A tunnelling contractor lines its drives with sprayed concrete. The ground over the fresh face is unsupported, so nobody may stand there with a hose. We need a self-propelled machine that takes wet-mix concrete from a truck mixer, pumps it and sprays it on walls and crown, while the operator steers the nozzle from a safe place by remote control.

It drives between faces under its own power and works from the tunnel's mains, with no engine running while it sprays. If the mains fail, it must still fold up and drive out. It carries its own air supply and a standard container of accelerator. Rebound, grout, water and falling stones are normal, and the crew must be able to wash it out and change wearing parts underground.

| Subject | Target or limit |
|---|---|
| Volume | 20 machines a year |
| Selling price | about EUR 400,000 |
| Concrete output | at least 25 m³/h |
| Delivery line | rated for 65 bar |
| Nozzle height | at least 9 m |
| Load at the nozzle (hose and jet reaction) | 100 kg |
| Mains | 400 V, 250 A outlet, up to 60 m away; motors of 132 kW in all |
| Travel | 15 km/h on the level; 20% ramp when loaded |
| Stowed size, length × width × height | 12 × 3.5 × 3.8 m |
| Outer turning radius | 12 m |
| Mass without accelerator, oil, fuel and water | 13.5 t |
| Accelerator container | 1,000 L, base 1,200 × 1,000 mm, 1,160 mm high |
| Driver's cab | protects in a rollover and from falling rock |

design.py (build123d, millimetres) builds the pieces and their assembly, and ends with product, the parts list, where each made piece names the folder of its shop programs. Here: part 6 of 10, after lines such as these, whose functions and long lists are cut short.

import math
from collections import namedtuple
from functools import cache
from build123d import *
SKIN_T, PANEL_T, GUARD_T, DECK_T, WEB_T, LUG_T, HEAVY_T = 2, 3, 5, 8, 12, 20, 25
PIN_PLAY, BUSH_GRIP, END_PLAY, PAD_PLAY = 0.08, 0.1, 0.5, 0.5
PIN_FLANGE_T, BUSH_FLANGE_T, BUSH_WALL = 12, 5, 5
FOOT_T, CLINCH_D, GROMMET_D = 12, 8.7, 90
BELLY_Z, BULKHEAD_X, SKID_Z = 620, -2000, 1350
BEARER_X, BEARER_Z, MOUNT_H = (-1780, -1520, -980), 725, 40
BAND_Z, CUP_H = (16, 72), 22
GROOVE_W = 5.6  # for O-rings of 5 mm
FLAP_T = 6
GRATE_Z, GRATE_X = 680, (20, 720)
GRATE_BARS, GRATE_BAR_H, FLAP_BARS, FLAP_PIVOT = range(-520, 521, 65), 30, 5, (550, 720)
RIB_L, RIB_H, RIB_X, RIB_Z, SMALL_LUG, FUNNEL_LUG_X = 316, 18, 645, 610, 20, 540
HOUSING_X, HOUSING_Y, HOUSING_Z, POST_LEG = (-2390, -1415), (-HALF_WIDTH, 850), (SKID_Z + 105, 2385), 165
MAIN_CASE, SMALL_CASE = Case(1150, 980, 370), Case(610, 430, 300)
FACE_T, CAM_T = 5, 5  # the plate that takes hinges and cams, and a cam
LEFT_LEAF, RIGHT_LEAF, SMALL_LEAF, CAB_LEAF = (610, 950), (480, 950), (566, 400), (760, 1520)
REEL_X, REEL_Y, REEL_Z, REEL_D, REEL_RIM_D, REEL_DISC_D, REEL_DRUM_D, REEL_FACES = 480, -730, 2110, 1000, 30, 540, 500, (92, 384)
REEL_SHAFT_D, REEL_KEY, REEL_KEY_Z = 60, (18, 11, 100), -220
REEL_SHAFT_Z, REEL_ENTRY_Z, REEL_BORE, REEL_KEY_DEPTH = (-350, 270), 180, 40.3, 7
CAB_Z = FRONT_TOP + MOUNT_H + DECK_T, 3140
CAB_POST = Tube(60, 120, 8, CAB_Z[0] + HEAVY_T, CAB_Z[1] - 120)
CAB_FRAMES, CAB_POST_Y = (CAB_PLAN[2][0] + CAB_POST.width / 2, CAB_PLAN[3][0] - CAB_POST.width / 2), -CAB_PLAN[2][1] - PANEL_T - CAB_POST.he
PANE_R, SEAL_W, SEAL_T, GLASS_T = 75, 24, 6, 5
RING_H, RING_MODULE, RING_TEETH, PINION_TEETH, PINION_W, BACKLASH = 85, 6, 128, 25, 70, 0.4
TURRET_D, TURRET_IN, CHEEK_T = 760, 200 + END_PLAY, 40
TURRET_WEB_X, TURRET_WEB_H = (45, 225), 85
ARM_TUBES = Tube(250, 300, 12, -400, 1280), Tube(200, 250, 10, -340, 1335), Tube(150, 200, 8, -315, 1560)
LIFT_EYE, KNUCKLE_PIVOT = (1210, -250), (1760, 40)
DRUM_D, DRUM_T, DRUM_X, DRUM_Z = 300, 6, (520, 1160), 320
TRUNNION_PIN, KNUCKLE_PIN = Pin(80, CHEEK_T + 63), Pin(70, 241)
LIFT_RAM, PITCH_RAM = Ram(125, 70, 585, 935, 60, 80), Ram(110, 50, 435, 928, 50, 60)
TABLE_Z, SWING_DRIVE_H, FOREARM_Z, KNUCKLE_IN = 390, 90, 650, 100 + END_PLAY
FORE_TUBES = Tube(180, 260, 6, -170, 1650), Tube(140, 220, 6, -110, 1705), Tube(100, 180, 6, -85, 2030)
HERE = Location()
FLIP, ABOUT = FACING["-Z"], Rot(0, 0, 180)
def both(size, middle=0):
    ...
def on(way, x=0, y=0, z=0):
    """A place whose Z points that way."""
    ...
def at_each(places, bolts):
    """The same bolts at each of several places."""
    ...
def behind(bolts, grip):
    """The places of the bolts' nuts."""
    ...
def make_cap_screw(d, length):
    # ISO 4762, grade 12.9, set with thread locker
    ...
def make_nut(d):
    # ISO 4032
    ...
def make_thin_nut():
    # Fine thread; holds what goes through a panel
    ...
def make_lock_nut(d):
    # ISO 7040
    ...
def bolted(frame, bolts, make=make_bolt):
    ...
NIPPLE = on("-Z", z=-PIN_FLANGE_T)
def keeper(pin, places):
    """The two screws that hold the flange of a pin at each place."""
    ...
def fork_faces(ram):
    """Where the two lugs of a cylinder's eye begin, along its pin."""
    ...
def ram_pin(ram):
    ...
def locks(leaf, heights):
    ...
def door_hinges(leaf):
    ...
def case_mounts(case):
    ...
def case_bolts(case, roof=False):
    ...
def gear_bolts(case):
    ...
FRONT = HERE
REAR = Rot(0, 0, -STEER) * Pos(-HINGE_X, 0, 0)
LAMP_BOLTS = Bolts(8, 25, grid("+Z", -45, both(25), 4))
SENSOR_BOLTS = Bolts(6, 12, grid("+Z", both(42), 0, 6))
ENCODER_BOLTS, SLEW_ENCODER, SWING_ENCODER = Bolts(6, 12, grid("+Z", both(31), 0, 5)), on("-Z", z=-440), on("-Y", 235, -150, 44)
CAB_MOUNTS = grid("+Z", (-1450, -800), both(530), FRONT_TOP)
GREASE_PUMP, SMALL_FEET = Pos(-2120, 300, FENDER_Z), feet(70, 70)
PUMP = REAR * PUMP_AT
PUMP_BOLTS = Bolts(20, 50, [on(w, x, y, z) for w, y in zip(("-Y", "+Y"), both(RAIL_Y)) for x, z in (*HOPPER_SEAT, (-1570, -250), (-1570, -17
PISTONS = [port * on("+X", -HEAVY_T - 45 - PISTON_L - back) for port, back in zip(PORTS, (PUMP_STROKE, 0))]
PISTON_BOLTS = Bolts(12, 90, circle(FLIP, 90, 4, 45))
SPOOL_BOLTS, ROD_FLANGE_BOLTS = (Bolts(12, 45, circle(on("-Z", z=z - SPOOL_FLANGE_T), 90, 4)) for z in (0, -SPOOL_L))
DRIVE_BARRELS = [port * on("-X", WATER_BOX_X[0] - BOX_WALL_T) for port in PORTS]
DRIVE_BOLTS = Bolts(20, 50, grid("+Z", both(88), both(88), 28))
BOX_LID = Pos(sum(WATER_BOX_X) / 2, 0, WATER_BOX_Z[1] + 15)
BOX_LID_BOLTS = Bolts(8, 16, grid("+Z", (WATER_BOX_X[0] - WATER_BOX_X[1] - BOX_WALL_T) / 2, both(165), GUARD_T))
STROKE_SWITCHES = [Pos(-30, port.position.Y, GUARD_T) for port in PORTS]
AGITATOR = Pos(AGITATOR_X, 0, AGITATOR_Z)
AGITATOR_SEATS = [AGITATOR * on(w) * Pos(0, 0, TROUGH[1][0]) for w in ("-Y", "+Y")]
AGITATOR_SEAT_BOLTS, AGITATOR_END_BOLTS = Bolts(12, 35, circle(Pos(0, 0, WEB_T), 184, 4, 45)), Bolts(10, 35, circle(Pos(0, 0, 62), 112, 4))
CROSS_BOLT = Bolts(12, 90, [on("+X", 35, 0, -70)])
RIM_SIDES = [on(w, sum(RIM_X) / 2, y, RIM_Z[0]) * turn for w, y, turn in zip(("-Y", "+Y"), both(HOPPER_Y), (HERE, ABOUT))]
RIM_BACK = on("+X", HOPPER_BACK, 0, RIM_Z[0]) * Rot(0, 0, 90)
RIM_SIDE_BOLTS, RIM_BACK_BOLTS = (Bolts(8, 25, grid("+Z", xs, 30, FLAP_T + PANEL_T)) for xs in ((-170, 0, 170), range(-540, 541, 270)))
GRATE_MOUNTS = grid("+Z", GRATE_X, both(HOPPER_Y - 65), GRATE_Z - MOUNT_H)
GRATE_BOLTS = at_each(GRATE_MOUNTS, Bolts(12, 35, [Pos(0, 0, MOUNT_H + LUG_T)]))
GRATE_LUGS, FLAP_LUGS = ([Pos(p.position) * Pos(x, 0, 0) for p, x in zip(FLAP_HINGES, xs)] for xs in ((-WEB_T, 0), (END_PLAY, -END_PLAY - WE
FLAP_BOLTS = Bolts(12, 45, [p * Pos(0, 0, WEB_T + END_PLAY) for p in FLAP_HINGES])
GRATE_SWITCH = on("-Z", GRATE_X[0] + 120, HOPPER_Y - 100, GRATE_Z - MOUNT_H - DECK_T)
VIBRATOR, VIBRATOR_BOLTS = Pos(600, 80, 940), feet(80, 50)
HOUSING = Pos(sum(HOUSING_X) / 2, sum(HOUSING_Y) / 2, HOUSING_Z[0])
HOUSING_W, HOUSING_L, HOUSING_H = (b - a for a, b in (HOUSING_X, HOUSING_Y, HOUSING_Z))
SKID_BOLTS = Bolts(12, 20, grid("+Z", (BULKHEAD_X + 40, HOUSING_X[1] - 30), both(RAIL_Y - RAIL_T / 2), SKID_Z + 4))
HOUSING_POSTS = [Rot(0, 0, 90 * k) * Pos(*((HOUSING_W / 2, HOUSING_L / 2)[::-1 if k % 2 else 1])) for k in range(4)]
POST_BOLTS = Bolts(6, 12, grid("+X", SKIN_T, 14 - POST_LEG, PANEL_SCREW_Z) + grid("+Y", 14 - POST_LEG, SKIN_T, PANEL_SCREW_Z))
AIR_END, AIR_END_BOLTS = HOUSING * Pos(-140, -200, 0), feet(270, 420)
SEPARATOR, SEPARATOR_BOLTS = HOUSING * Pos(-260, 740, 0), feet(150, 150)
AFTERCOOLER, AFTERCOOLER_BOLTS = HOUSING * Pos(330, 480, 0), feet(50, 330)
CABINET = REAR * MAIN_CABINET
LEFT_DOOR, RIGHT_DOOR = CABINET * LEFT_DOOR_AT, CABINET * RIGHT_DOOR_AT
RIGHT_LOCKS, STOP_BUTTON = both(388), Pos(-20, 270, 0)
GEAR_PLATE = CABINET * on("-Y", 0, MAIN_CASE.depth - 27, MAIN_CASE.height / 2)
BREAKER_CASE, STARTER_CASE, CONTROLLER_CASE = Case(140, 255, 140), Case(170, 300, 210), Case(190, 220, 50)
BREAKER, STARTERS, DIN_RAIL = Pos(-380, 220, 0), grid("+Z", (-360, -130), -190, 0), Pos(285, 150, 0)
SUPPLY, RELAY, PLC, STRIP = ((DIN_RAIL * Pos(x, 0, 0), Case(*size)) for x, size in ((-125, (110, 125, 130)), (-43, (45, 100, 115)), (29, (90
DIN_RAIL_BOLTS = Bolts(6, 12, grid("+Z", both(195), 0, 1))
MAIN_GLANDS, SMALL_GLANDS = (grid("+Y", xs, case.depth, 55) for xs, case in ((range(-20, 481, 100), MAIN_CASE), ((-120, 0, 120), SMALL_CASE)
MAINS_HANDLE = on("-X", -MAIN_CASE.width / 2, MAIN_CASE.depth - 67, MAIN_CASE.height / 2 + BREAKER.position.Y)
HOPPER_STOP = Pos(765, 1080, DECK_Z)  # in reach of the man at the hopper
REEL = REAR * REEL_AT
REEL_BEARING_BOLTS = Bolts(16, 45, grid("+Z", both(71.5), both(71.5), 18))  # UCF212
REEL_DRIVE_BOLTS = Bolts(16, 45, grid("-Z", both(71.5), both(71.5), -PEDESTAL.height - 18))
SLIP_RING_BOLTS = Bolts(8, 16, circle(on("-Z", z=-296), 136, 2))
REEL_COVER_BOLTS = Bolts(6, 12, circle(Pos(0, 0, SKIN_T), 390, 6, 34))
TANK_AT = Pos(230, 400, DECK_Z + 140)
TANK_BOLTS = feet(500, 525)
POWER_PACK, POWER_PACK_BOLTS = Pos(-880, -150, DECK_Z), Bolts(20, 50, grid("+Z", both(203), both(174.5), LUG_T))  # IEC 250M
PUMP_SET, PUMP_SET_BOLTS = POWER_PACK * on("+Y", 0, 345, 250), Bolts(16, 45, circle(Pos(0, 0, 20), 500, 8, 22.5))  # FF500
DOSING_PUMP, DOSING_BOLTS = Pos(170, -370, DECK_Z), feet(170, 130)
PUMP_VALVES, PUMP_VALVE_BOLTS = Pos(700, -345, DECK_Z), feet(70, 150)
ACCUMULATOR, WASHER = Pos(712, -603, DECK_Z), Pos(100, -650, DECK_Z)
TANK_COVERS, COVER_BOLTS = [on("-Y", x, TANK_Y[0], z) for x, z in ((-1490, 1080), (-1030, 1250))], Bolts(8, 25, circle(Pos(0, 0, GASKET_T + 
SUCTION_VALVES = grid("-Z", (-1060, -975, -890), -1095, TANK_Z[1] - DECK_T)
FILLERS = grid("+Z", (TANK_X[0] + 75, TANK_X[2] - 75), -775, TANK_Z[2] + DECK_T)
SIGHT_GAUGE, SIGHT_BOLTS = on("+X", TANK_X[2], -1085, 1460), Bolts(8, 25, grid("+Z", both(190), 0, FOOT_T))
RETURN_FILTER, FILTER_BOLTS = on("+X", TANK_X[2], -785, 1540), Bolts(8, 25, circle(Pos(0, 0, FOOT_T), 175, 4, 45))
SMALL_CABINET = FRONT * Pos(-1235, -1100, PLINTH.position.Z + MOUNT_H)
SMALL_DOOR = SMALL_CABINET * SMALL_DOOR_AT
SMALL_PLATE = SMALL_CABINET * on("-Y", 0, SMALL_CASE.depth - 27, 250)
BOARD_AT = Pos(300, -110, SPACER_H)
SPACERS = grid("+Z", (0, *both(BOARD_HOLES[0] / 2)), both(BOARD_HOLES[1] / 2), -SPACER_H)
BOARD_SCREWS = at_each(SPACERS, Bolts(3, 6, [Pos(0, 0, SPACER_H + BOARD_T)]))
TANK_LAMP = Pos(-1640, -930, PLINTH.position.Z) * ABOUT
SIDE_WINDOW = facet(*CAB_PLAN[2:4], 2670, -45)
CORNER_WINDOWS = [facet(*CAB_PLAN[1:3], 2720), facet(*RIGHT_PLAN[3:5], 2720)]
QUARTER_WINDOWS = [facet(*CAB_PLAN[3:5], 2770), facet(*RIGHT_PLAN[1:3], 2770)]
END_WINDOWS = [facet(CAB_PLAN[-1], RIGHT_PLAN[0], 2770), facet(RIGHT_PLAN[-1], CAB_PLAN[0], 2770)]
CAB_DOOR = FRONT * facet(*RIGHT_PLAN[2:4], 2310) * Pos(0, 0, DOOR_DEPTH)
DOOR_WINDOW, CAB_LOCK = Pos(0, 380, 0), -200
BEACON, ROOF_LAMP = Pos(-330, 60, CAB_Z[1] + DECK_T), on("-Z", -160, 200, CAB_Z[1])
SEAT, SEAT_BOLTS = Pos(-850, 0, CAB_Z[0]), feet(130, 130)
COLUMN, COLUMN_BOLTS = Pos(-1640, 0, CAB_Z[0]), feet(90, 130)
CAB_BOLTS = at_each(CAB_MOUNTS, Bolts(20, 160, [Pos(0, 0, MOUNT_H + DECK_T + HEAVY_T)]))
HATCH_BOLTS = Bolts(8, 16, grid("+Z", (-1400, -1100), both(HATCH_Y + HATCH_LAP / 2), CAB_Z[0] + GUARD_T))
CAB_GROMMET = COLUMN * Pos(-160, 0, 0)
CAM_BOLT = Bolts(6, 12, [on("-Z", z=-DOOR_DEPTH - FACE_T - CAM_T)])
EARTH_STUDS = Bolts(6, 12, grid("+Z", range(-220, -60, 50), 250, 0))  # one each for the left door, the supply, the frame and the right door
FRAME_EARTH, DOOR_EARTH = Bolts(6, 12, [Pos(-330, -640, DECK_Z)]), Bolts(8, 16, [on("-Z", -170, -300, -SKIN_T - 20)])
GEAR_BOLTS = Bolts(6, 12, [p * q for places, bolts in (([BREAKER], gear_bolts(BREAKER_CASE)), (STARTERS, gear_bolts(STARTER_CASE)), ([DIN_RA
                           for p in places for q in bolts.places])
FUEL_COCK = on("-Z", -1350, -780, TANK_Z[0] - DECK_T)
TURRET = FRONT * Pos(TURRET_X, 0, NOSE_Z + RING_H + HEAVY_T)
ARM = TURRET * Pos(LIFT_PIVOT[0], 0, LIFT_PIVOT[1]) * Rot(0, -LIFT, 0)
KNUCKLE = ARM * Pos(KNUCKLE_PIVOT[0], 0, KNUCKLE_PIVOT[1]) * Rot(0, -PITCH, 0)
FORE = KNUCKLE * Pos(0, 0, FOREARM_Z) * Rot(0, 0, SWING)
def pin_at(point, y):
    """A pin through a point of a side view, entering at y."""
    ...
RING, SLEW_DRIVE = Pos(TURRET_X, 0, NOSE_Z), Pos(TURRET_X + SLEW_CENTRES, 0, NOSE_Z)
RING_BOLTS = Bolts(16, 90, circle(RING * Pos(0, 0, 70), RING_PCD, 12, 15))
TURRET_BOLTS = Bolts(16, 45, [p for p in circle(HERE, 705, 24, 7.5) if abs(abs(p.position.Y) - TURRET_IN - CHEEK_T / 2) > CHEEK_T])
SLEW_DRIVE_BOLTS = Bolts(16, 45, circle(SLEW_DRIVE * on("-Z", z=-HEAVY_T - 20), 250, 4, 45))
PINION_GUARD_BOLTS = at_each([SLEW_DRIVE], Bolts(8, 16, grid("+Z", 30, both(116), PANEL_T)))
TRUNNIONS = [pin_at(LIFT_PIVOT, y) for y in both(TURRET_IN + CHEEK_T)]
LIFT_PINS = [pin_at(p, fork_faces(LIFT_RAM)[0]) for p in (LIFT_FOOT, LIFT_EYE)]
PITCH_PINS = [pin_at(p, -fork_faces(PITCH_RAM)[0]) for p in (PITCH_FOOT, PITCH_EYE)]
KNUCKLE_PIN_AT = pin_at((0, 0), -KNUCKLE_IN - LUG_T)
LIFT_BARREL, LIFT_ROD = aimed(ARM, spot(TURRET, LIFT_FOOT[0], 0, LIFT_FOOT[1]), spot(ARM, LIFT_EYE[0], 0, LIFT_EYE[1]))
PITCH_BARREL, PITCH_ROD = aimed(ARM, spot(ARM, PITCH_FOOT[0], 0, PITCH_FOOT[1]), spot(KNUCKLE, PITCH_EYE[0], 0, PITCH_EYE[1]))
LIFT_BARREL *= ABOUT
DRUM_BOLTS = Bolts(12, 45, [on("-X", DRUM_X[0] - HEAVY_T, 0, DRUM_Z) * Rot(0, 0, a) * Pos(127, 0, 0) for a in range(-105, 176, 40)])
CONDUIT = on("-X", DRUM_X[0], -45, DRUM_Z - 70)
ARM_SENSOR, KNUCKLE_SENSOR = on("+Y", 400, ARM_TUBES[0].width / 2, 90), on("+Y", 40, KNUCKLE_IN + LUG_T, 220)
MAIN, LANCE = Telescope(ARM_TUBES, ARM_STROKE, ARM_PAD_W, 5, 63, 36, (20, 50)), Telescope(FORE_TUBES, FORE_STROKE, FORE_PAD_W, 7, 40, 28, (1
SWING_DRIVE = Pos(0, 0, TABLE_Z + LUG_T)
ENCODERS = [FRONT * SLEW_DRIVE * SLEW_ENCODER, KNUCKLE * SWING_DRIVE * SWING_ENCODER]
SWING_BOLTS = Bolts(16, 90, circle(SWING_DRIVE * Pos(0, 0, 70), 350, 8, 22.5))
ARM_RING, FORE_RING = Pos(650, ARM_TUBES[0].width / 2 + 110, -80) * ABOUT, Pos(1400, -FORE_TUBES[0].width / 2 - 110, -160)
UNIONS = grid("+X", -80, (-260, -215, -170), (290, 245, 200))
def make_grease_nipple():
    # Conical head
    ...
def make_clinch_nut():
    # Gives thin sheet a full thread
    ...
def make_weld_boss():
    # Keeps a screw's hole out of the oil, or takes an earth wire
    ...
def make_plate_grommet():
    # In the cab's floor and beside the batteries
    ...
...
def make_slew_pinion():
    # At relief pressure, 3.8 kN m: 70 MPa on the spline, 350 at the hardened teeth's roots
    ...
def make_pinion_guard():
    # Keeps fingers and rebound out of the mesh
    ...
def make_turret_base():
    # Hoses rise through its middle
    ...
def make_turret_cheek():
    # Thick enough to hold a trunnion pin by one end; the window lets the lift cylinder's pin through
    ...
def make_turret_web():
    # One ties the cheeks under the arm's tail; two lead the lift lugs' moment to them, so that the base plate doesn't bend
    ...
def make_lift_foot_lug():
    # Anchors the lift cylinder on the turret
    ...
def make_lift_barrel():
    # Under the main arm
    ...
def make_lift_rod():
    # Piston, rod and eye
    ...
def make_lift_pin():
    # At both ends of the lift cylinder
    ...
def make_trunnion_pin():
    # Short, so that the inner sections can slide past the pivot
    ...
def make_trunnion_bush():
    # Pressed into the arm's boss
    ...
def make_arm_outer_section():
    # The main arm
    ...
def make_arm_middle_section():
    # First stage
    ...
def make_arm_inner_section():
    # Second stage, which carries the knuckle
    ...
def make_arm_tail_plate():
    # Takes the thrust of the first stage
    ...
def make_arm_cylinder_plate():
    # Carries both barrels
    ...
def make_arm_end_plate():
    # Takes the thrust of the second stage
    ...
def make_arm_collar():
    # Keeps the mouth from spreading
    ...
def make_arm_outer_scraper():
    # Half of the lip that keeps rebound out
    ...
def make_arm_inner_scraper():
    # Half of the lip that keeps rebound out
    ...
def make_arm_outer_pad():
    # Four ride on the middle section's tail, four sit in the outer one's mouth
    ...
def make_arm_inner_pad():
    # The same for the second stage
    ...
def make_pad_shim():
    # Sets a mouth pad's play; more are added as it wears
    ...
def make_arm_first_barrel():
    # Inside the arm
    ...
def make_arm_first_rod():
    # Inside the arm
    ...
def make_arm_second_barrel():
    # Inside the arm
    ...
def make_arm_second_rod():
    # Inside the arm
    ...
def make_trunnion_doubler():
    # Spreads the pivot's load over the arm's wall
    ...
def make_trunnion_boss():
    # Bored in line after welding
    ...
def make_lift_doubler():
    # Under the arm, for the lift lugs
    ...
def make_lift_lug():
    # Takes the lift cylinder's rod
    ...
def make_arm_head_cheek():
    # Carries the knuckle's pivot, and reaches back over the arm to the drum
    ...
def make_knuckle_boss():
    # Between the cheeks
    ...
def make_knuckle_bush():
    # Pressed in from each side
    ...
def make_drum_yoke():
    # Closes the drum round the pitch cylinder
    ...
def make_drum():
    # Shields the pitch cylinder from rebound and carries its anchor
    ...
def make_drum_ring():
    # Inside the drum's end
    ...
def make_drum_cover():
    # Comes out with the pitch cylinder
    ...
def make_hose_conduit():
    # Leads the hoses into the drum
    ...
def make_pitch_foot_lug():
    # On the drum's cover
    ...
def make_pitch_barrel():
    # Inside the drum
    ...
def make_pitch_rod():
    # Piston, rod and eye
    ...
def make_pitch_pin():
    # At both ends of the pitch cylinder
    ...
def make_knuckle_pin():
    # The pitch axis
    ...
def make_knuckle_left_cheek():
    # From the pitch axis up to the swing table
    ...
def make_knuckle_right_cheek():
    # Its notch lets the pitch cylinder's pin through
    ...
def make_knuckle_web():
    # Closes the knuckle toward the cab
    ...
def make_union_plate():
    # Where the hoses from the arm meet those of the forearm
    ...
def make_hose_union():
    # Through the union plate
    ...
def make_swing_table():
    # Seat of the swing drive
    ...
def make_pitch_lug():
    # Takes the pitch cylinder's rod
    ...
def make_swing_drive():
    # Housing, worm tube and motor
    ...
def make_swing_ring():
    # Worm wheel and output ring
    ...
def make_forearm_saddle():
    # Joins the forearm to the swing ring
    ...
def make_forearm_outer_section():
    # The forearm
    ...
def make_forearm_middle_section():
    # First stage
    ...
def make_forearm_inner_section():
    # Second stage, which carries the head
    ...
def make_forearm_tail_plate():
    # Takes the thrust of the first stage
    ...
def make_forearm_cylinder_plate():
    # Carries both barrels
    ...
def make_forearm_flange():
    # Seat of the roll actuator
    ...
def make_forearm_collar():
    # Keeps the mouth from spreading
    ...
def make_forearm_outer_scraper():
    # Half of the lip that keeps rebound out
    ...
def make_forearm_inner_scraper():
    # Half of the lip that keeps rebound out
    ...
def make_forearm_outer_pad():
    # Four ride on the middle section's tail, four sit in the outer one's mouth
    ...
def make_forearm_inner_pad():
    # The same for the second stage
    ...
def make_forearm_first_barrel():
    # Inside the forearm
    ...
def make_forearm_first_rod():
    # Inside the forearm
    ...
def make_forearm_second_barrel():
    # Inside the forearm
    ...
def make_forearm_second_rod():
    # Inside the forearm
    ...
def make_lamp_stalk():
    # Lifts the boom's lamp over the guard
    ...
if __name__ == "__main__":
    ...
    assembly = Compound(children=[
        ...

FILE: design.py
        PUMP * PISTONS[1] * on("-Z", z=BAND_Z[1] + CUP_H) * make_piston_cup(),  # Piston cup-2
        PUMP * PISTONS[1] * make_piston_plate(),  # Piston plate-2
        *bolted(PUMP, at_each([PISTONS[1]], PISTON_BOLTS)),  # Bolt M12x90
        PUMP * PISTONS[1] * make_piston_spool(),  # Piston spool-2
        *[bolt for bolts in (SPOOL_BOLTS, ROD_FLANGE_BOLTS) for bolt in bolted(PUMP * PISTONS[1], bolts)],  # Bolt M12x45
        *bolted(PUMP, at_each(DRIVE_BARRELS, DRIVE_BOLTS)),  # Bolt M20x50
        PUMP * BOX_LID * make_water_box_lid(),  # Water box lid-1
        *bolted(PUMP, at_each([BOX_LID], BOX_LID_BOLTS)),  # Bolt M8x16
        *[PUMP * p * make_proximity_switch() for p in [BOX_LID * STROKE_SWITCHES[0], BOX_LID * STROKE_SWITCHES[1], GRATE_SWITCH]],  # Proximity switch
        PUMP * AGITATOR * on("+Y") * make_agitator_tube(),  # Agitator tube-1
        *[PUMP * AGITATOR * Pos(0, y * sense, 0) * Rot(0, a, 0) * Rot(0, 0, 35 * sense) * make_agitator_paddle() for sense in both(1) for y, a in ((310, 45), (310, 225), (430, 135), (430, 315))],  # Agitator paddle
        PUMP * AGITATOR_SEATS[0] * make_agitator_housing(),  # Agitator housing-1
        PUMP * AGITATOR_SEATS[0] * Pos(0, 0, -3 - GROOVE_W / 2) * make_agitator_seal(),  # Agitator seal-1
        PUMP * AGITATOR_SEATS[0] * on("-Z", z=44) * make_agitator_bush(),  # Agitator bush-1
        PUMP * AGITATOR_SEATS[1] * make_agitator_housing(),  # Agitator housing-2
        PUMP * AGITATOR_SEATS[1] * Pos(0, 0, -3 - GROOVE_W / 2) * make_agitator_seal(),  # Agitator seal-2
        PUMP * AGITATOR_SEATS[1] * on("-Z", z=44) * make_agitator_bush(),  # Agitator bush-2
        *bolted(PUMP, at_each(AGITATOR_SEATS, AGITATOR_SEAT_BOLTS)),  # Bolt M12x35
        *[PUMP * p * make_lock_nut(12) for p in behind(at_each(AGITATOR_SEATS, AGITATOR_SEAT_BOLTS), WEB_T + DECK_T)],  # Lock nut M12
        PUMP * AGITATOR_SEATS[1] * make_agitator_motor(),  # Agitator motor-1
        PUMP * AGITATOR_SEATS[1] * make_agitator_shaft(),  # Agitator shaft-1
        PUMP * AGITATOR_SEATS[0] * make_agitator_stub(),  # Agitator stub-1
        *bolted(PUMP, at_each(AGITATOR_SEATS, CROSS_BOLT)),  # Bolt M12x90
        *[PUMP * p * make_lock_nut(12) for p in behind(at_each(AGITATOR_SEATS, CROSS_BOLT), 70)],  # Lock nut M12
        PUMP * AGITATOR_SEATS[0] * make_agitator_cap(),  # Agitator cap-1
        *bolted(PUMP, at_each(AGITATOR_SEATS, AGITATOR_END_BOLTS)),  # Bolt M10x35
        *[PUMP * p * make_rubber_mount() for p in GRATE_MOUNTS],  # Rubber mount
        *[PUMP * p * on("-Z", z=-DECK_T) * make_lock_nut(12) for p in GRATE_MOUNTS],  # Lock nut M12
        PUMP * Pos(GRATE_X[0], 0, GRATE_Z) * Rot(0, 0, 90) * make_grate_bearer(),  # Grate bearer-1
        *[PUMP * Pos(0, y, GRATE_Z + LUG_T) * make_grate_bar() for y in GRATE_BARS],  # Grate bar
        PUMP * Pos(GRATE_X[1], 0, GRATE_Z) * Rot(0, 0, 90) * make_grate_bearer(),  # Grate bearer-2
        PUMP * VIBRATOR * make_vibrator_stand(),  # Vibrator stand-1
        *[PUMP * p * make_hopper_lug() for p in GRATE_LUGS + FLAP_LUGS],  # Hopper lug
        *[PUMP * p * Pos(0, SMALL_LUG, -SMALL_LUG) * make_hopper_rib() for p in FLAP_LUGS],  # Hopper rib
        *bolted(PUMP, FLAP_BOLTS),  # Bolt M12x45
        *[PUMP * p * make_lock_nut(12) for p in behind(FLAP_BOLTS, 2 * WEB_T + END_PLAY)],  # Lock nut M12
        *bolted(PUMP, GRATE_BOLTS),  # Bolt M12x35
        PUMP * VIBRATOR * make_vibrator(),  # Vibrator-1
        *bolted(PUMP, at_each([VIBRATOR], VIBRATOR_BOLTS)),  # Bolt M12x35
        *[PUMP * p * make_lock_nut(12) for p in behind(at_each([VIBRATOR], VIBRATOR_BOLTS), FOOT_T + DECK_T)],  # Lock nut M12
        *[PUMP * p * make_side_flap() for p in RIM_SIDES],  # Side flap
        *[PUMP * p * make_side_strip() for p in RIM_SIDES],  # Side strip
        *bolted(PUMP, at_each(RIM_SIDES, RIM_SIDE_BOLTS)),  # Bolt M8x25
        *[PUMP * p * make_lock_nut(8) for p in behind(at_each(RIM_SIDES, RIM_SIDE_BOLTS), FLAP_T + PANEL_T + GUARD_T)],  # Lock nut M8
        PUMP * RIM_BACK * make_back_flap(),  # Back flap-1
        PUMP * RIM_BACK * make_back_strip(),  # Back strip-1
        *bolted(PUMP, at_each([RIM_BACK], RIM_BACK_BOLTS)),  # Bolt M8x25
        *[PUMP * p * make_lock_nut(8) for p in behind(at_each([RIM_BACK], RIM_BACK_BOLTS), FLAP_T + PANEL_T + GUARD_T)],  # Lock nut M8
        *bolted(PUMP, PUMP_BOLTS),  # Bolt M20x50
        REAR * HOUSING * make_skid_floor(),  # Skid floor-1
        *[REAR * Pos(0, y, SKID_Z + 50) * make_skid_end_beam() for y in (HOUSING_Y[0] + 30, HOUSING_Y[1] - 30)],  # Skid end beam
        *[REAR * Pos(x, 0, SKID_Z + 50) * Rot(0, 0, 90) * make_skid_long_beam() for x in (HOUSING_X[0] + 30, BULKHEAD_X + 40, HOUSING_X[1] - 30)],  # Skid long beam
        *[REAR * HOUSING * p * make_housing_post() for p in HOUSING_POSTS],  # Housing post
        REAR * HOUSING * Pos(0, 0, HOUSING_H + SKIN_T) * make_housing_roof(),  # Housing roof-1
        *[REAR * HOUSING * p * make_clinch_nut() for p in behind(at_each(HOUSING_POSTS, POST_BOLTS), SKIN_T + PANEL_T)],  # Clinch nut
        *bolted(REAR, SKID_BOLTS),  # Bolt M12x20
        REAR * AIR_END * make_air_end(),  # Air end-1
        *bolted(REAR, at_each([AIR_END], AIR_END_BOLTS)),  # Bolt M12x35
        *[REAR * p * make_lock_nut(12) for p in behind(at_each([AIR_END], AIR_END_BOLTS), FOOT_T + GUARD_T)],  # Lock nut M12
        *bolted(REAR, at_each([SEPARATOR], SEPARATOR_BOLTS)),  # Bolt M12x35
        *[REAR * p * make_lock_nut(12) for p in behind(at_each([SEPARATOR], SEPARATOR_BOLTS), FOOT_T + GUARD_T)],  # Lock nut M12
        REAR * AFTERCOOLER * make_aftercooler(),  # Aftercooler-1
        *bolted(REAR, at_each([AFTERCOOLER], AFTERCOOLER_BOLTS)),  # Bolt M12x35
        *[REAR * p * make_lock_nut(12) for p in behind(at_each([AFTERCOOLER], AFTERCOOLER_BOLTS), FOOT_T + GUARD_T)],  # Lock nut M12
        *[REAR * HOUSING * Pos(0, y, 0) * make_housing_end_panel() for y in (-HOUSING_L / 2 - SKIN_T, HOUSING_L / 2)],  # Housing end panel
        *[REAR * HOUSING * Pos(x, 0, 0) * make_housing_side_panel() for x in (-HOUSING_W / 2 - SKIN_T, HOUSING_W / 2)],  # Housing side panel
        *bolted(REAR, at_each([HOUSING * p for p in HOUSING_POSTS], POST_BOLTS)),  # Bolt M6x12
        REAR * POWER_PACK * make_power_pack_motor(),  # Power pack motor-1
        *bolted(REAR, at_each([POWER_PACK], POWER_PACK_BOLTS)),  # Bolt M20x50
        *[REAR * p * make_nut(20) for p in behind(at_each([POWER_PACK], POWER_PACK_BOLTS), LUG_T + DECK_T)],  # Nut M20
        REAR * PUMP_SET * make_pump_set(),  # Pump set-1
        *bolted(REAR, at_each([PUMP_SET], PUMP_SET_BOLTS)),  # Bolt M16x45
        REAR * DOSING_PUMP * make_dosing_pump(),  # Dosing pump-1
        *bolted(REAR, at_each([DOSING_PUMP], DOSING_BOLTS)),  # Bolt M12x35
        *[REAR * p * make_lock_nut(12) for p in behind(at_each([DOSING_PUMP], DOSING_BOLTS), FOOT_T + DECK_T)],  # Lock nut M12
        REAR * PUMP_VALVES * make_pump_valve_block(),  # Pump valve block-1
        *bolted(REAR, at_each([PUMP_VALVES], PUMP_VALVE_BOLTS)),  # Bolt M12x35
        *[REAR * p * make_lock_nut(12) for p in behind(at_each([PUMP_VALVES], PUMP_VALVE_BOLTS), FOOT_T + DECK_T)],  # Lock nut M12
        REAR * ACCUMULATOR * make_accumulator(),  # Accumulator-1
        REAR * WASHER * make_washer_pump(),  # Washer pump-1
        *bolted(REAR, at_each([ACCUMULATOR, WASHER], SMALL_FEET)),  # Bolt M12x35
        *[REAR * p * make_lock_nut(12) for p in behind(at_each([ACCUMULATOR, WASHER], SMALL_FEET), FOOT_T + DECK_T)],  # Lock nut M12

        *bolted(REAR, FRAME_EARTH),  # Bolt M6x12
        REEL * make_reel_bearing(),  # Reel bearing-1
        REEL * make_reel_bearing_ring(),  # Reel bearing ring-1
        *bolted(REEL, REEL_BEARING_BOLTS),  # Bolt M16x45
        REEL * make_reel_shaft(),  # Reel shaft-1
        REEL * Pos(0, 0, REEL_SHAFT_Z[1] - 2 * DECK_T) * make_reel_web(),  # Reel web-1
        REEL * Pos(0, 0, REEL_FACES[0] + DECK_T) * make_reel_drum(),  # Reel drum-1
        REEL * Pos(0, 0, REEL_FACES[1]) * make_reel_outer_disc(),  # Reel outer disc-1
        REEL * Pos(0, 0, REEL_FACES[0]) * make_reel_inner_disc(),  # Reel inner disc-1
        *[REEL * Pos(0, 0, z) * Rot(0, 0, 4 + 60 * k) * make_reel_spoke() for z in REEL_FACES for k in range(6)],  # Reel spoke
        *[REEL * Pos(0, 0, z + DECK_T / 2) * make_reel_rim() for z in REEL_FACES],  # Reel rim
        REEL * Pos(0, 0, REEL_FACES[1] + DECK_T) * make_reel_cover(),  # Reel cover-1
        *bolted(REEL, at_each([Pos(0, 0, REEL_FACES[1] + DECK_T)], REEL_COVER_BOLTS)),  # Bolt M6x12
        REEL * on("+X", REEL_SHAFT_D / 2 - REEL_KEY_DEPTH, 0, REEL_KEY_Z) * make_reel_key(),  # Reel key-1
        REEL * make_reel_drive(),  # Reel drive-1
        REEL * make_reel_drive_sleeve(),  # Reel drive sleeve-1
        *bolted(REEL, REEL_DRIVE_BOLTS),  # Bolt M16x45
        REEL * make_slip_ring_housing(),  # Slip ring housing-1
        REEL * make_slip_ring_rotor(),  # Slip ring rotor-1
        REEL * make_trailing_cable(),  # Trailing cable-1
        *bolted(REEL, SLIP_RING_BOLTS),  # Bolt M8x16
        REAR * TANK_AT * make_container_cage(),  # Container cage-1
        REAR * TANK_AT * make_container_bottle(),  # Container bottle-1
        *bolted(REAR, at_each([TANK_AT], TANK_BOLTS)),  # Bolt M12x35
        *[REAR * p * make_lock_nut(12) for p in behind(at_each([TANK_AT], TANK_BOLTS), FOOT_T + 6)],  # Lock nut M12
        *[CABINET * p * make_rubber_mount() for p in case_mounts(MAIN_CASE)],  # Rubber mount
        *[CABINET * p * on("-Z", z=-DECK_T) * make_lock_nut(12) for p in case_mounts(MAIN_CASE)],  # Lock nut M12
        GEAR_PLATE * make_gear_plate(),  # Gear plate-1
        *[GEAR_PLATE * on("-Z", p.position.X, p.position.Y, -PANEL_T) * make_clinch_nut() for p in GEAR_BOLTS.places],  # Clinch nut
        CABINET * make_main_cabinet_shell(),  # Main cabinet shell-1
        CABINET * make_main_cabinet_roof(),  # Main cabinet roof-1
        CABINET * Pos(0, 0, MAIN_CASE.height - PANEL_T) * make_main_cabinet_roof(),  # Main cabinet roof-2
        *bolted(CABINET, case_bolts(MAIN_CASE, roof=True)),  # Bolt M12x20
        *[CABINET * p * make_lock_nut(12) for p in behind(case_bolts(MAIN_CASE, roof=True), PANEL_T)],  # Lock nut M12
        CABINET * make_main_cabinet_face(),  # Main cabinet face-1
        CABINET * make_entry_seal(),  # Entry seal-1
        CABINET * MAINS_HANDLE * make_mains_handle(),  # Mains handle-1
        CABINET * MAINS_HANDLE * on("-Z", z=-SKIN_T) * make_thin_nut(),  # Thin nut M22-1
        REAR * HOPPER_STOP * make_stop_button(),  # Stop button-1
        REAR * HOPPER_STOP * on("-Z", z=-DECK_T) * make_thin_nut(),  # Thin nut M22-2
        *bolted(CABINET, case_bolts(MAIN_CASE)),  # Bolt M12x20
        GEAR_PLATE * BREAKER * make_main_breaker(),  # Main breaker-1
        *bolted(GEAR_PLATE, at_each([BREAKER], gear_bolts(BREAKER_CASE))),  # Bolt M6x12
        *[GEAR_PLATE * p * make_soft_starter() for p in STARTERS],  # Soft starter
        *bolted(GEAR_PLATE, at_each(STARTERS, gear_bolts(STARTER_CASE))),  # Bolt M6x12
        *bolted(GEAR_PLATE, EARTH_STUDS),  # Bolt M6x12
        *[GEAR_PLATE * BOARD_AT * p * make_board_spacer() for p in SPACERS],  # Board spacer
        GEAR_PLATE * BOARD_AT * make_driver_board(),  # Driver board-1
        *bolted(GEAR_PLATE, at_each([BOARD_AT], BOARD_SCREWS), make_cap_screw),  # Cap screw M3x6
        GEAR_PLATE * DIN_RAIL * make_din_rail(),  # DIN rail-1
        *bolted(GEAR_PLATE, at_each([DIN_RAIL], DIN_RAIL_BOLTS)),  # Bolt M6x12
        GEAR_PLATE * SUPPLY[0] * make_power_supply(),  # Power supply-1
        GEAR_PLATE * RELAY[0] * make_safety_relay(),  # Safety relay-1
        GEAR_PLATE * PLC[0] * make_spray_controller(),  # Spray controller-1
        LEFT_DOOR * make_left_door(),  # Left door-1
        LEFT_DOOR * make_vent_hood(),  # Vent hood-1
        LEFT_DOOR * DOOR_EARTH.places[0] * FLIP * make_weld_boss(),  # Weld boss-20
        *bolted(LEFT_DOOR, DOOR_EARTH),  # Bolt M8x16
        LEFT_DOOR * make_left_door_seal(),  # Left door seal-1
        LEFT_DOOR * locks(LEFT_LEAF, 0)[0] * make_lock_housing(),  # Lock housing-1
        LEFT_DOOR * locks(LEFT_LEAF, 0)[0] * make_lock_spindle(),  # Lock spindle-1
        LEFT_DOOR * locks(LEFT_LEAF, 0)[0] * on("-Z", z=-SKIN_T) * make_thin_nut(),  # Thin nut M22-3
        LEFT_DOOR * locks(LEFT_LEAF, 0)[0] * make_lock_cam(),  # Lock cam-1
        *bolted(LEFT_DOOR, at_each([locks(LEFT_LEAF, 0)[0]], CAM_BOLT)),  # Bolt M6x12
        *[LEFT_DOOR * p * make_hinge_post() for p in door_hinges(LEFT_LEAF)],  # Hinge post
        *[LEFT_DOOR * p * make_hinge_sleeve() for p in door_hinges(LEFT_LEAF)],  # Hinge sleeve
        RIGHT_DOOR * make_right_door(),  # Right door-1
        RIGHT_DOOR * DOOR_EARTH.places[0] * FLIP * make_weld_boss(),  # Weld boss-21
        *bolted(RIGHT_DOOR, DOOR_EARTH),  # Bolt M8x16
        RIGHT_DOOR * make_right_door_seal(),  # Right door seal-1
        RIGHT_DOOR * STOP_BUTTON * make_stop_button(),  # Stop button-2
        RIGHT_DOOR * STOP_BUTTON * on("-Z", z=-SKIN_T) * make_thin_nut(),  # Thin nut M22-4
        RIGHT_DOOR * locks(RIGHT_LEAF, RIGHT_LOCKS)[0] * make_lock_housing(),  # Lock housing-2
        RIGHT_DOOR * locks(RIGHT_LEAF, RIGHT_LOCKS)[0] * make_lock_spindle(),  # Lock spindle-2
        RIGHT_DOOR * locks(RIGHT_LEAF, RIGHT_LOCKS)[0] * on("-Z", z=-SKIN_T) * make_thin_nut(),  # Thin nut M22-5
        RIGHT_DOOR * locks(RIGHT_LEAF, RIGHT_LOCKS)[0] * make_lock_cam(),  # Lock cam-2
        *bolted(RIGHT_DOOR, at_each([locks(RIGHT_LEAF, RIGHT_LOCKS)[0]], CAM_BOLT)),  # Bolt M6x12
        RIGHT_DOOR * locks(RIGHT_LEAF, RIGHT_LOCKS)[1] * make_lock_housing(),  # Lock housing-3
        RIGHT_DOOR * locks(RIGHT_LEAF, RIGHT_LOCKS)[1] * make_lock_spindle(),  # Lock spindle-3
        RIGHT_DOOR * locks(RIGHT_LEAF, RIGHT_LOCKS)[1] * on("-Z", z=-SKIN_T) * make_thin_nut(),  # Thin nut M22-6
        RIGHT_DOOR * locks(RIGHT_LEAF, RIGHT_LOCKS)[1] * make_lock_cam(),  # Lock cam-3
        *bolted(RIGHT_DOOR, at_each([locks(RIGHT_LEAF, RIGHT_LOCKS)[1]], CAM_BOLT)),  # Bolt M6x12
        *[RIGHT_DOOR * p * make_hinge_post() for p in door_hinges(RIGHT_LEAF)],  # Hinge post
        *[RIGHT_DOOR * p * make_hinge_sleeve() for p in door_hinges(RIGHT_LEAF)],  # Hinge sleeve
        *[FRONT * p * make_cover_gasket() for p in TANK_COVERS],  # Cover gasket
        *[FRONT * p * make_tank_cover() for p in TANK_COVERS],  # Tank cover
        *bolted(FRONT, at_each(TANK_COVERS, COVER_BOLTS)),  # Bolt M8x25
        *[FRONT * p * make_suction_valve() for p in [*SUCTION_VALVES, FUEL_COCK]],  # Suction valve
        *[FRONT * p * make_filler_cap() for p in FILLERS],  # Filler cap
        FRONT * SIGHT_GAUGE * make_sight_gauge(),  # Sight gauge-1
        *bolted(FRONT, at_each([SIGHT_GAUGE], SIGHT_BOLTS)),  # Bolt M8x25
        FRONT * RETURN_FILTER * make_return_filter(),  # Return filter-1
        *bolted(FRONT, at_each([RETURN_FILTER], FILTER_BOLTS)),  # Bolt M8x25
        FRONT * TANK_LAMP * make_work_lamp(),  # Work lamp-1
        *bolted(FRONT, at_each([TANK_LAMP], LAMP_BOLTS)),  # Bolt M8x25
        *[FRONT * p * make_lock_nut(8) for p in behind(at_each([TANK_LAMP], LAMP_BOLTS), 4 + GUARD_T)],  # Lock nut M8
        *[SMALL_CABINET * p * make_rubber_mount() for p in case_mounts(SMALL_CASE)],  # Rubber mount
        *[SMALL_CABINET * p * on("-Z", z=-GUARD_T) * make_lock_nut(12) for p in case_mounts(SMALL_CASE)],  # Lock nut M12
        SMALL_PLATE * make_control_plate(),  # Control plate-1
        *[SMALL_PLATE * p * make_clinch_nut() for p in behind(gear_bolts(CONTROLLER_CASE), 5 + PANEL_T)],  # Clinch nut
        SMALL_CABINET * make_small_cabinet_shell(),  # Small cabinet shell-1
        SMALL_CABINET * make_small_cabinet_roof(),  # Small cabinet roof-1
        SMALL_CABINET * Pos(0, 0, SMALL_CASE.height - PANEL_T) * make_small_cabinet_roof(),  # Small cabinet roof-2
        *bolted(SMALL_CABINET, case_bolts(SMALL_CASE, roof=True)),  # Bolt M12x20
        *[SMALL_CABINET * p * make_lock_nut(12) for p in behind(case_bolts(SMALL_CASE, roof=True), PANEL_T)],  # Lock nut M12
        SMALL_CABINET * make_small_cabinet_face(),  # Small cabinet face-1
        *[SMALL_CABINET * p * make_grommet() for p in SMALL_GLANDS],  # Grommet
        *bolted(SMALL_CABINET, case_bolts(SMALL_CASE)),  # Bolt M12x20
        SMALL_PLATE * make_vehicle_controller(),  # Vehicle controller-1
        *bolted(SMALL_PLATE, gear_bolts(CONTROLLER_CASE)),  # Bolt M6x12
        SMALL_DOOR * make_small_door(),  # Small door-1
        SMALL_DOOR * make_small_door_seal(),  # Small door seal-1
        SMALL_DOOR * locks(SMALL_LEAF, 0)[0] * make_lock_housing(),  # Lock housing-4
        SMALL_DOOR * locks(SMALL_LEAF, 0)[0] * make_lock_spindle(),  # Lock spindle-4
        SMALL_DOOR * locks(SMALL_LEAF, 0)[0] * on("-Z", z=-SKIN_T) * make_thin_nut(),  # Thin nut M22-7
        SMALL_DOOR * locks(SMALL_LEAF, 0)[0] * make_lock_cam(),  # Lock cam-4
        *bolted(SMALL_DOOR, at_each([locks(SMALL_LEAF, 0)[0]], CAM_BOLT)),  # Bolt M6x12
        *[SMALL_DOOR * p * make_hinge_post() for p in door_hinges(SMALL_LEAF)],  # Hinge post
        *[SMALL_DOOR * p * make_hinge_sleeve() for p in door_hinges(SMALL_LEAF)],  # Hinge sleeve
        FRONT * make_cab_floor(),  # Cab floor-1
        *[FRONT * p * Pos(0, 0, MOUNT_H + DECK_T + HEAVY_T / 2) * turn * make_post_foot() for p, turn in zip(CAB_MOUNTS, (ABOUT, ABOUT * FLIP, FLIP, HERE))],  # Post foot
        *[FRONT * Pos(x, y, 0) * make_cab_post() for x in CAB_FRAMES for y in both(CAB_POST_Y)],  # Cab post
        *[FRONT * Pos(x, 0, CAB_Z[1] - CAB_POST.height / 2) * Rot(0, 0, 90) * make_cab_bow() for x in CAB_FRAMES],  # Cab bow
        FRONT * make_cab_left_wall(),  # Cab left wall-1
        FRONT * make_cab_right_wall(),  # Cab right wall-1
        *[FRONT * p * make_cab_end_wall() for p in END_WINDOWS],  # Cab end wall
        FRONT * make_cab_roof(),  # Cab roof-1
        FRONT * CAB_GROMMET * on("-Z", z=-DECK_T) * make_plate_grommet(),  # Plate grommet-2
        FRONT * BEACON * make_beacon(),  # Beacon-1
        FRONT * BEACON * on("-Z", z=-DECK_T) * make_lock_nut(12),  # Lock nut M12-86
        FRONT * COLUMN * make_steering_column(),  # Steering column-1
        *bolted(FRONT, at_each([COLUMN], COLUMN_BOLTS)),  # Bolt M12x35
        *[FRONT * p * make_lock_nut(12) for p in behind(at_each([COLUMN], COLUMN_BOLTS), FOOT_T + DECK_T)],  # Lock nut M12
        FRONT * SEAT * make_seat(),  # Seat-1
        *bolted(FRONT, at_each([SEAT], SEAT_BOLTS)),  # Bolt M12x35
        *[FRONT * p * make_lock_nut(12) for p in behind(at_each([SEAT], SEAT_BOLTS), FOOT_T + DECK_T)],  # Lock nut M12
        *[FRONT * p * make_cab_mount() for p in CAB_MOUNTS],  # Cab mount
        *[FRONT * p * on("-Z", z=-HEAVY_T) * make_cab_mount() for p in CAB_MOUNTS],  # Cab mount
        *bolted(FRONT, CAB_BOLTS),  # Bolt M20x160
        *[FRONT * p * on("-Z", z=-HEAVY_T - MOUNT_H) * make_nut(20) for p in CAB_MOUNTS],  # Nut M20
        FRONT * make_engine_hatch(),  # Engine hatch-1
        *bolted(FRONT, HATCH_BOLTS),  # Bolt M8x16
        CAB_DOOR * make_cab_door(),  # Cab door-1
        CAB_DOOR * make_cab_door_seal(),  # Cab door seal-1
        CAB_DOOR * locks(CAB_LEAF, CAB_LOCK)[0] * make_lock_housing(),  # Lock housing-5
        CAB_DOOR * locks(CAB_LEAF, CAB_LOCK)[0] * make_cab_handle(),  # Cab handle-1
        CAB_DOOR * locks(CAB_LEAF, CAB_LOCK)[0] * on("-Z", z=-SKIN_T) * make_thin_nut(),  # Thin nut M22-8
        CAB_DOOR * locks(CAB_LEAF, CAB_LOCK)[0] * Pos(0, 0, FACE_T - PANEL_T) * make_cab_latch(),  # Cab latch-1
        *bolted(CAB_DOOR, at_each([locks(CAB_LEAF, CAB_LOCK)[0] * Pos(0, 0, FACE_T - PANEL_T)], CAM_BOLT)),  # Bolt M6x12
        *[CAB_DOOR * p * make_hinge_post() for p in door_hinges(CAB_LEAF)],  # Hinge post
        *[CAB_DOOR * p * make_hinge_sleeve() for p in door_hinges(CAB_LEAF)],  # Hinge sleeve
        CAB_DOOR * DOOR_WINDOW * make_end_seal(),  # End seal-1
        CAB_DOOR * DOOR_WINDOW * Pos(0, 0, SEAL_T) * make_end_glass(),  # End glass-1
        FRONT * SIDE_WINDOW * make_side_seal(),  # Side seal-1
        FRONT * SIDE_WINDOW * Pos(0, 0, SEAL_T) * make_side_glass(),  # Side glass-1
        *[FRONT * p * make_quarter_seal() for p in QUARTER_WINDOWS],  # Quarter seal
        *[FRONT * p * Pos(0, 0, SEAL_T) * make_quarter_glass() for p in QUARTER_WINDOWS],  # Quarter glass
        *[FRONT * p * make_corner_seal() for p in CORNER_WINDOWS],  # Corner seal
        *[FRONT * p * Pos(0, 0, SEAL_T) * make_corner_glass() for p in CORNER_WINDOWS],  # Corner glass
        *[FRONT * p * make_end_seal() for p in END_WINDOWS],  # End seal
        *[FRONT * p * Pos(0, 0, SEAL_T) * make_end_glass() for p in END_WINDOWS],  # End glass
        FRONT * ROOF_LAMP * make_work_lamp(),  # Work lamp-2
        *bolted(FRONT, at_each([ROOF_LAMP], LAMP_BOLTS)),  # Bolt M8x25
        *[FRONT * p * make_lock_nut(8) for p in behind(at_each([ROOF_LAMP], LAMP_BOLTS), 4 + DECK_T)],  # Lock nut M8
        FRONT * SLEW_DRIVE * make_slew_gearmotor(),  # Slew gearmotor-1
        FRONT * SLEW_DRIVE * make_slew_shaft(),  # Slew shaft-1
        *bolted(FRONT, SLEW_DRIVE_BOLTS),  # Bolt M16x45
        FRONT * RING * make_slewing_ring_inner(),  # Slewing ring inner-1
        FRONT * RING * make_slewing_ring_outer(),  # Slewing ring outer-1
        *bolted(FRONT, RING_BOLTS),  # Bolt M16x90
        FRONT * SLEW_DRIVE * Pos(0, 0, 10) * make_slew_pinion(),  # Slew pinion-1
        FRONT * SLEW_DRIVE * Pos(0, 0, 10 + PINION_W) * make_shaft_nut(),  # Shaft nut-4
        FRONT * SLEW_DRIVE * make_pinion_guard(),  # Pinion guard-1
        *bolted(FRONT, PINION_GUARD_BOLTS),  # Bolt M8x16
        TURRET * make_turret_base(),  # Turret base-1
        *[TURRET * Pos(0, y, 0) * make_lift_foot_lug() for y in fork_faces(LIFT_RAM)],  # Lift foot lug
        *[TURRET * Pos(0, y, 0) * make_turret_cheek() for y in (-TURRET_IN - CHEEK_T, TURRET_IN)],  # Turret cheek
        TURRET * Pos(-230, 0, 0) * make_turret_web(),  # Turret web-1
        *[TURRET * Pos(x, 0, 0) * make_turret_web() for x in TURRET_WEB_X],  # Turret web
        *bolted(TURRET, TURRET_BOLTS),  # Bolt M16x45
        LIFT_BARREL * make_lift_barrel(),  # Lift barrel-1
        LIFT_ROD * make_lift_rod(),  # Lift rod-1
        *[TURRET * p * make_lift_pin() for p in LIFT_PINS[:1]],  # Lift pin
        *bolted(TURRET, keeper(ram_pin(LIFT_RAM), LIFT_PINS[:1])),  # Bolt M8x25
        *[TURRET * p * NIPPLE * make_grease_nipple() for p in LIFT_PINS[:1]],  # Grease nipple
        ARM * make_arm_outer_section(),  # Arm outer section-1
        ARM * make_arm_tail_plate(),  # Arm tail plate-1
        ARM * Pos(ARM_TUBES[0].end - WEB_T - 6, 0, 0) * make_arm_collar(),  # Arm collar-1
        *[ARM * on(w) * Pos(0, 0, ARM_TUBES[0].width / 2) * make_trunnion_doubler() for w in ("-Y", "+Y")],  # Trunnion doubler
        *[ARM * on(w) * Pos(0, 0, ARM_TUBES[0].width / 2 + WEB_T) * make_trunnion_boss() for w in ("-Y", "+Y")],  # Trunnion boss
        ARM * Pos(0, 0, -ARM_TUBES[0].height / 2) * make_lift_doubler(),  # Lift doubler-1
        *[ARM * Pos(0, y, 0) * make_lift_lug() for y in fork_faces(LIFT_RAM)],  # Lift lug
        ARM * ARM_RING * make_hose_ring(),  # Hose ring-1
        *[ARM * pin_at((0, 0), y) * make_trunnion_bush() for y in both(TURRET_IN - END_PLAY - BUSH_FLANGE_T)],  # Trunnion bush
        ARM * make_arm_middle_section(),  # Arm middle section-1
        ARM * make_arm_cylinder_plate(),  # Arm cylinder plate-1
        *[ARM * p * make_arm_outer_pad() for p in MAIN.tail_pads[0]],  # Arm outer pad
        *bolted(ARM, at_each(MAIN.tail_pads[0], MAIN.tail_screws[0])),  # Bolt M6x12
        ARM * MAIN.first_at[0] * make_arm_first_barrel(),  # Arm first barrel-1
        ARM * MAIN.first_at[1] * make_arm_first_rod(),  # Arm first rod-1
        ARM * MAIN.second_at[0] * make_arm_second_barrel(),  # Arm second barrel-1
        ARM * MAIN.second_at[1] * make_arm_second_rod(),  # Arm second rod-1
        *bolted(ARM, MAIN.barrel_bolts[0]),  # Bolt M10x35
        *bolted(ARM, MAIN.barrel_bolts[1]),  # Bolt M10x35
        *bolted(ARM, MAIN.rod_bolts[0]),  # Bolt M20x50
        *[ARM * p * make_arm_outer_pad() for p in MAIN.mouth_pads[0]],  # Arm outer pad
        *bolted(ARM, at_each(MAIN.mouth_pads[0], MAIN.mouth_screws[0])),  # Bolt M12x20
        *[ARM * Pos(ARM_TUBES[0].end, 0, 0) * turn * make_arm_outer_scraper() for turn in (HERE, FLIP)],  # Arm outer scraper
        ARM * make_arm_inner_section(),  # Arm inner section-1
        ARM * make_arm_end_plate(),  # Arm end plate-1
        *[ARM * Pos(0, y, 0) * make_arm_head_cheek() for y in (-ARM_TUBES[2].width / 2 - LUG_T, ARM_TUBES[2].width / 2)],  # Arm head cheek
        ARM * pin_at(KNUCKLE_PIVOT, -ARM_TUBES[2].width / 2) * make_knuckle_boss(),  # Knuckle boss-1
        ARM * Pos(DRUM_X[1], 0, DRUM_Z) * make_drum_yoke(),  # Drum yoke-1
        ARM * on("+X", DRUM_X[0], 0, DRUM_Z) * make_drum(),  # Drum-1
        ARM * on("+X", DRUM_X[0], 0, DRUM_Z) * make_drum_ring(),  # Drum ring-1
        *[ARM * pin_at(KNUCKLE_PIVOT, y) * make_knuckle_bush() for y in both(ARM_TUBES[2].width / 2 + LUG_T)],  # Knuckle bush
        *[ARM * p * make_arm_inner_pad() for p in MAIN.tail_pads[1]],  # Arm inner pad
        *bolted(ARM, at_each(MAIN.tail_pads[1], MAIN.tail_screws[1])),  # Bolt M6x12
        *bolted(ARM, MAIN.rod_bolts[1]),  # Bolt M20x50
        *[ARM * p * make_arm_inner_pad() for p in MAIN.mouth_pads[1]],  # Arm inner pad
        *[ARM * p * make_pad_shim() for places in MAIN.shims for p in places],  # Pad shim
        ARM * MAIN.nipple * make_grease_nipple(),  # Grease nipple-14
        *bolted(ARM, at_each(MAIN.mouth_pads[1], MAIN.mouth_screws[1])),  # Bolt M12x20
        *[ARM * Pos(ARM_TUBES[1].end, 0, 0) * turn * make_arm_inner_scraper() for turn in (HERE, FLIP)],  # Arm inner scraper
        ARM * ARM_SENSOR * make_inclinometer(),  # Inclinometer-1
        *bolted(ARM, at_each([ARM_SENSOR], SENSOR_BOLTS)),  # Bolt M6x12
        *[TURRET * p * make_trunnion_pin() for p in TRUNNIONS],  # Trunnion pin
        *bolted(TURRET, keeper(TRUNNION_PIN, TRUNNIONS)),  # Bolt M8x25
        *[TURRET * p * NIPPLE * make_grease_nipple() for p in TRUNNIONS],  # Grease nipple
        *[ARM * p * make_lift_pin() for p in LIFT_PINS[1:]],  # Lift pin
        *bolted(ARM, keeper(ram_pin(LIFT_RAM), LIFT_PINS[1:])),  # Bolt M8x25
        *[ARM * p * NIPPLE * make_grease_nipple() for p in LIFT_PINS[1:]],  # Grease nipple
        ARM * make_drum_cover(),  # Drum cover-1
        *[ARM * Pos(0, y, 0) * make_pitch_foot_lug() for y in fork_faces(PITCH_RAM)],  # Pitch foot lug
        ARM * CONDUIT * Pos(0, 0, HEAVY_T) * make_hose_conduit(),  # Hose conduit-1
        PITCH_BARREL * make_pitch_barrel(),  # Pitch barrel-1
        PITCH_ROD * make_pitch_rod(),  # Pitch rod-1
        *[ARM * p * make_pitch_pin() for p in PITCH_PINS[:1]],  # Pitch pin
        *bolted(ARM, keeper(ram_pin(PITCH_RAM), PITCH_PINS[:1])),  # Bolt M8x25
        *[ARM * p * NIPPLE * make_grease_nipple() for p in PITCH_PINS[:1]],  # Grease nipple
        *bolted(ARM, DRUM_BOLTS),  # Bolt M12x45
        KNUCKLE * make_swing_table(),  # Swing table-1
        *[KNUCKLE * Pos(0, y, 0) * make_pitch_lug() for y in fork_faces(PITCH_RAM)],  # Pitch lug
        KNUCKLE * Pos(0, -KNUCKLE_IN - LUG_T, 0) * make_knuckle_left_cheek(),  # Knuckle left cheek-1
        KNUCKLE * Pos(0, KNUCKLE_IN, 0) * make_knuckle_right_cheek(),  # Knuckle right cheek-1
        KNUCKLE * Pos(165, 0, 0) * make_knuckle_web(),  # Knuckle web-1
        KNUCKLE * make_union_plate(),  # Union plate-1
        KNUCKLE * SWING_DRIVE * make_swing_drive(),  # Swing drive-1
        *[p * make_encoder() for p in ENCODERS],  # Encoder
        *bolted(HERE, at_each(ENCODERS, ENCODER_BOLTS)),  # Bolt M6x12
        KNUCKLE * SWING_DRIVE * make_swing_ring(),  # Swing ring-1
        *bolted(KNUCKLE, SWING_BOLTS),  # Bolt M16x90
        KNUCKLE * KNUCKLE_SENSOR * make_inclinometer(),  # Inclinometer-2
        *bolted(KNUCKLE, at_each([KNUCKLE_SENSOR], SENSOR_BOLTS)),  # Bolt M6x12
        *[KNUCKLE * p * make_knuckle_pin() for p in [KNUCKLE_PIN_AT]],  # Knuckle pin

        *bolted(KNUCKLE, keeper(KNUCKLE_PIN, [KNUCKLE_PIN_AT])),  # Bolt M8x25
        *[KNUCKLE * p * NIPPLE * make_grease_nipple() for p in [KNUCKLE_PIN_AT]],  # Grease nipple
        *[KNUCKLE * p * make_pitch_pin() for p in PITCH_PINS[1:]],  # Pitch pin
        *bolted(KNUCKLE, keeper(ram_pin(PITCH_RAM), PITCH_PINS[1:])),  # Bolt M8x25
        *[KNUCKLE * p * NIPPLE * make_grease_nipple() for p in PITCH_PINS[1:]],  # Grease nipple
        *[KNUCKLE * p * make_hose_union() for p in UNIONS],  # Hose union
        *[KNUCKLE * p * on("-Z", z=-DECK_T) * make_thin_nut() for p in UNIONS],  # Thin nut M22
        FORE * make_forearm_outer_section(),  # Forearm outer section-1
        FORE * make_forearm_tail_plate(),  # Forearm tail plate-1
        FORE * Pos(FORE_TUBES[0].end - WEB_T - 6, 0, 0) * make_forearm_collar(),  # Forearm collar-1
        FORE * make_forearm_saddle(),  # Forearm saddle-1
        FORE * make_lamp_stalk(),  # Lamp stalk-1
        FORE * FORE_RING * make_hose_ring(),  # Hose ring-2
        FORE * make_forearm_middle_section(),  # Forearm middle section-1
        FORE * make_forearm_cylinder_plate(),  # Forearm cylinder plate-1
        *[FORE * p * make_forearm_outer_pad() for p in LANCE.tail_pads[0]],  # Forearm outer pad
        *bolted(FORE, at_each(LANCE.tail_pads[0], LANCE.tail_screws[0])),  # Bolt M6x12
        FORE * LANCE.first_at[0] * make_forearm_first_barrel(),  # Forearm first barrel-1
        FORE * LANCE.first_at[1] * make_forearm_first_rod(),  # Forearm first rod-1
        FORE * LANCE.second_at[0] * make_forearm_second_barrel(),  # Forearm second barrel-1
        FORE * LANCE.second_at[1] * make_forearm_second_rod(),  # Forearm second rod-1
        *bolted(FORE, LANCE.barrel_bolts[0]),  # Bolt M10x35
        *bolted(FORE, LANCE.barrel_bolts[1]),  # Bolt M10x35
        *bolted(FORE, LANCE.rod_bolts[0]),  # Bolt M16x45
        *[FORE * p * make_forearm_outer_pad() for p in LANCE.mouth_pads[0]],  # Forearm outer pad
        *bolted(FORE, at_each(LANCE.mouth_pads[0], LANCE.mouth_screws[0])),  # Bolt M8x16
        *[FORE * Pos(FORE_TUBES[0].end, 0, 0) * turn * make_forearm_outer_scraper() for turn in (HERE, FLIP)],  # Forearm outer scraper
        FORE * make_forearm_inner_section(),  # Forearm inner section-1
        FORE * make_forearm_flange(),  # Forearm flange-1
        *[FORE * p * make_forearm_inner_pad() for p in LANCE.tail_pads[1]],  # Forearm inner pad
        *bolted(FORE, at_each(LANCE.tail_pads[1], LANCE.tail_screws[1])),  # Bolt M6x12
        *bolted(FORE, LANCE.rod_bolts[1]),  # Bolt M16x45
        *[FORE * p * make_forearm_inner_pad() for p in LANCE.mouth_pads[1]],  # Forearm inner pad
        *[FORE * p * make_pad_shim() for places in LANCE.shims for p in places],  # Pad shim
        FORE * LANCE.nipple * make_grease_nipple(),  # Grease nipple-21
        *bolted(FORE, at_each(LANCE.mouth_pads[1], LANCE.mouth_screws[1])),  # Bolt M8x16
        *[FORE * Pos(FORE_TUBES[1].end, 0, 0) * turn * make_forearm_inner_scraper() for turn in (HERE, FLIP)],  # Forearm inner scraper
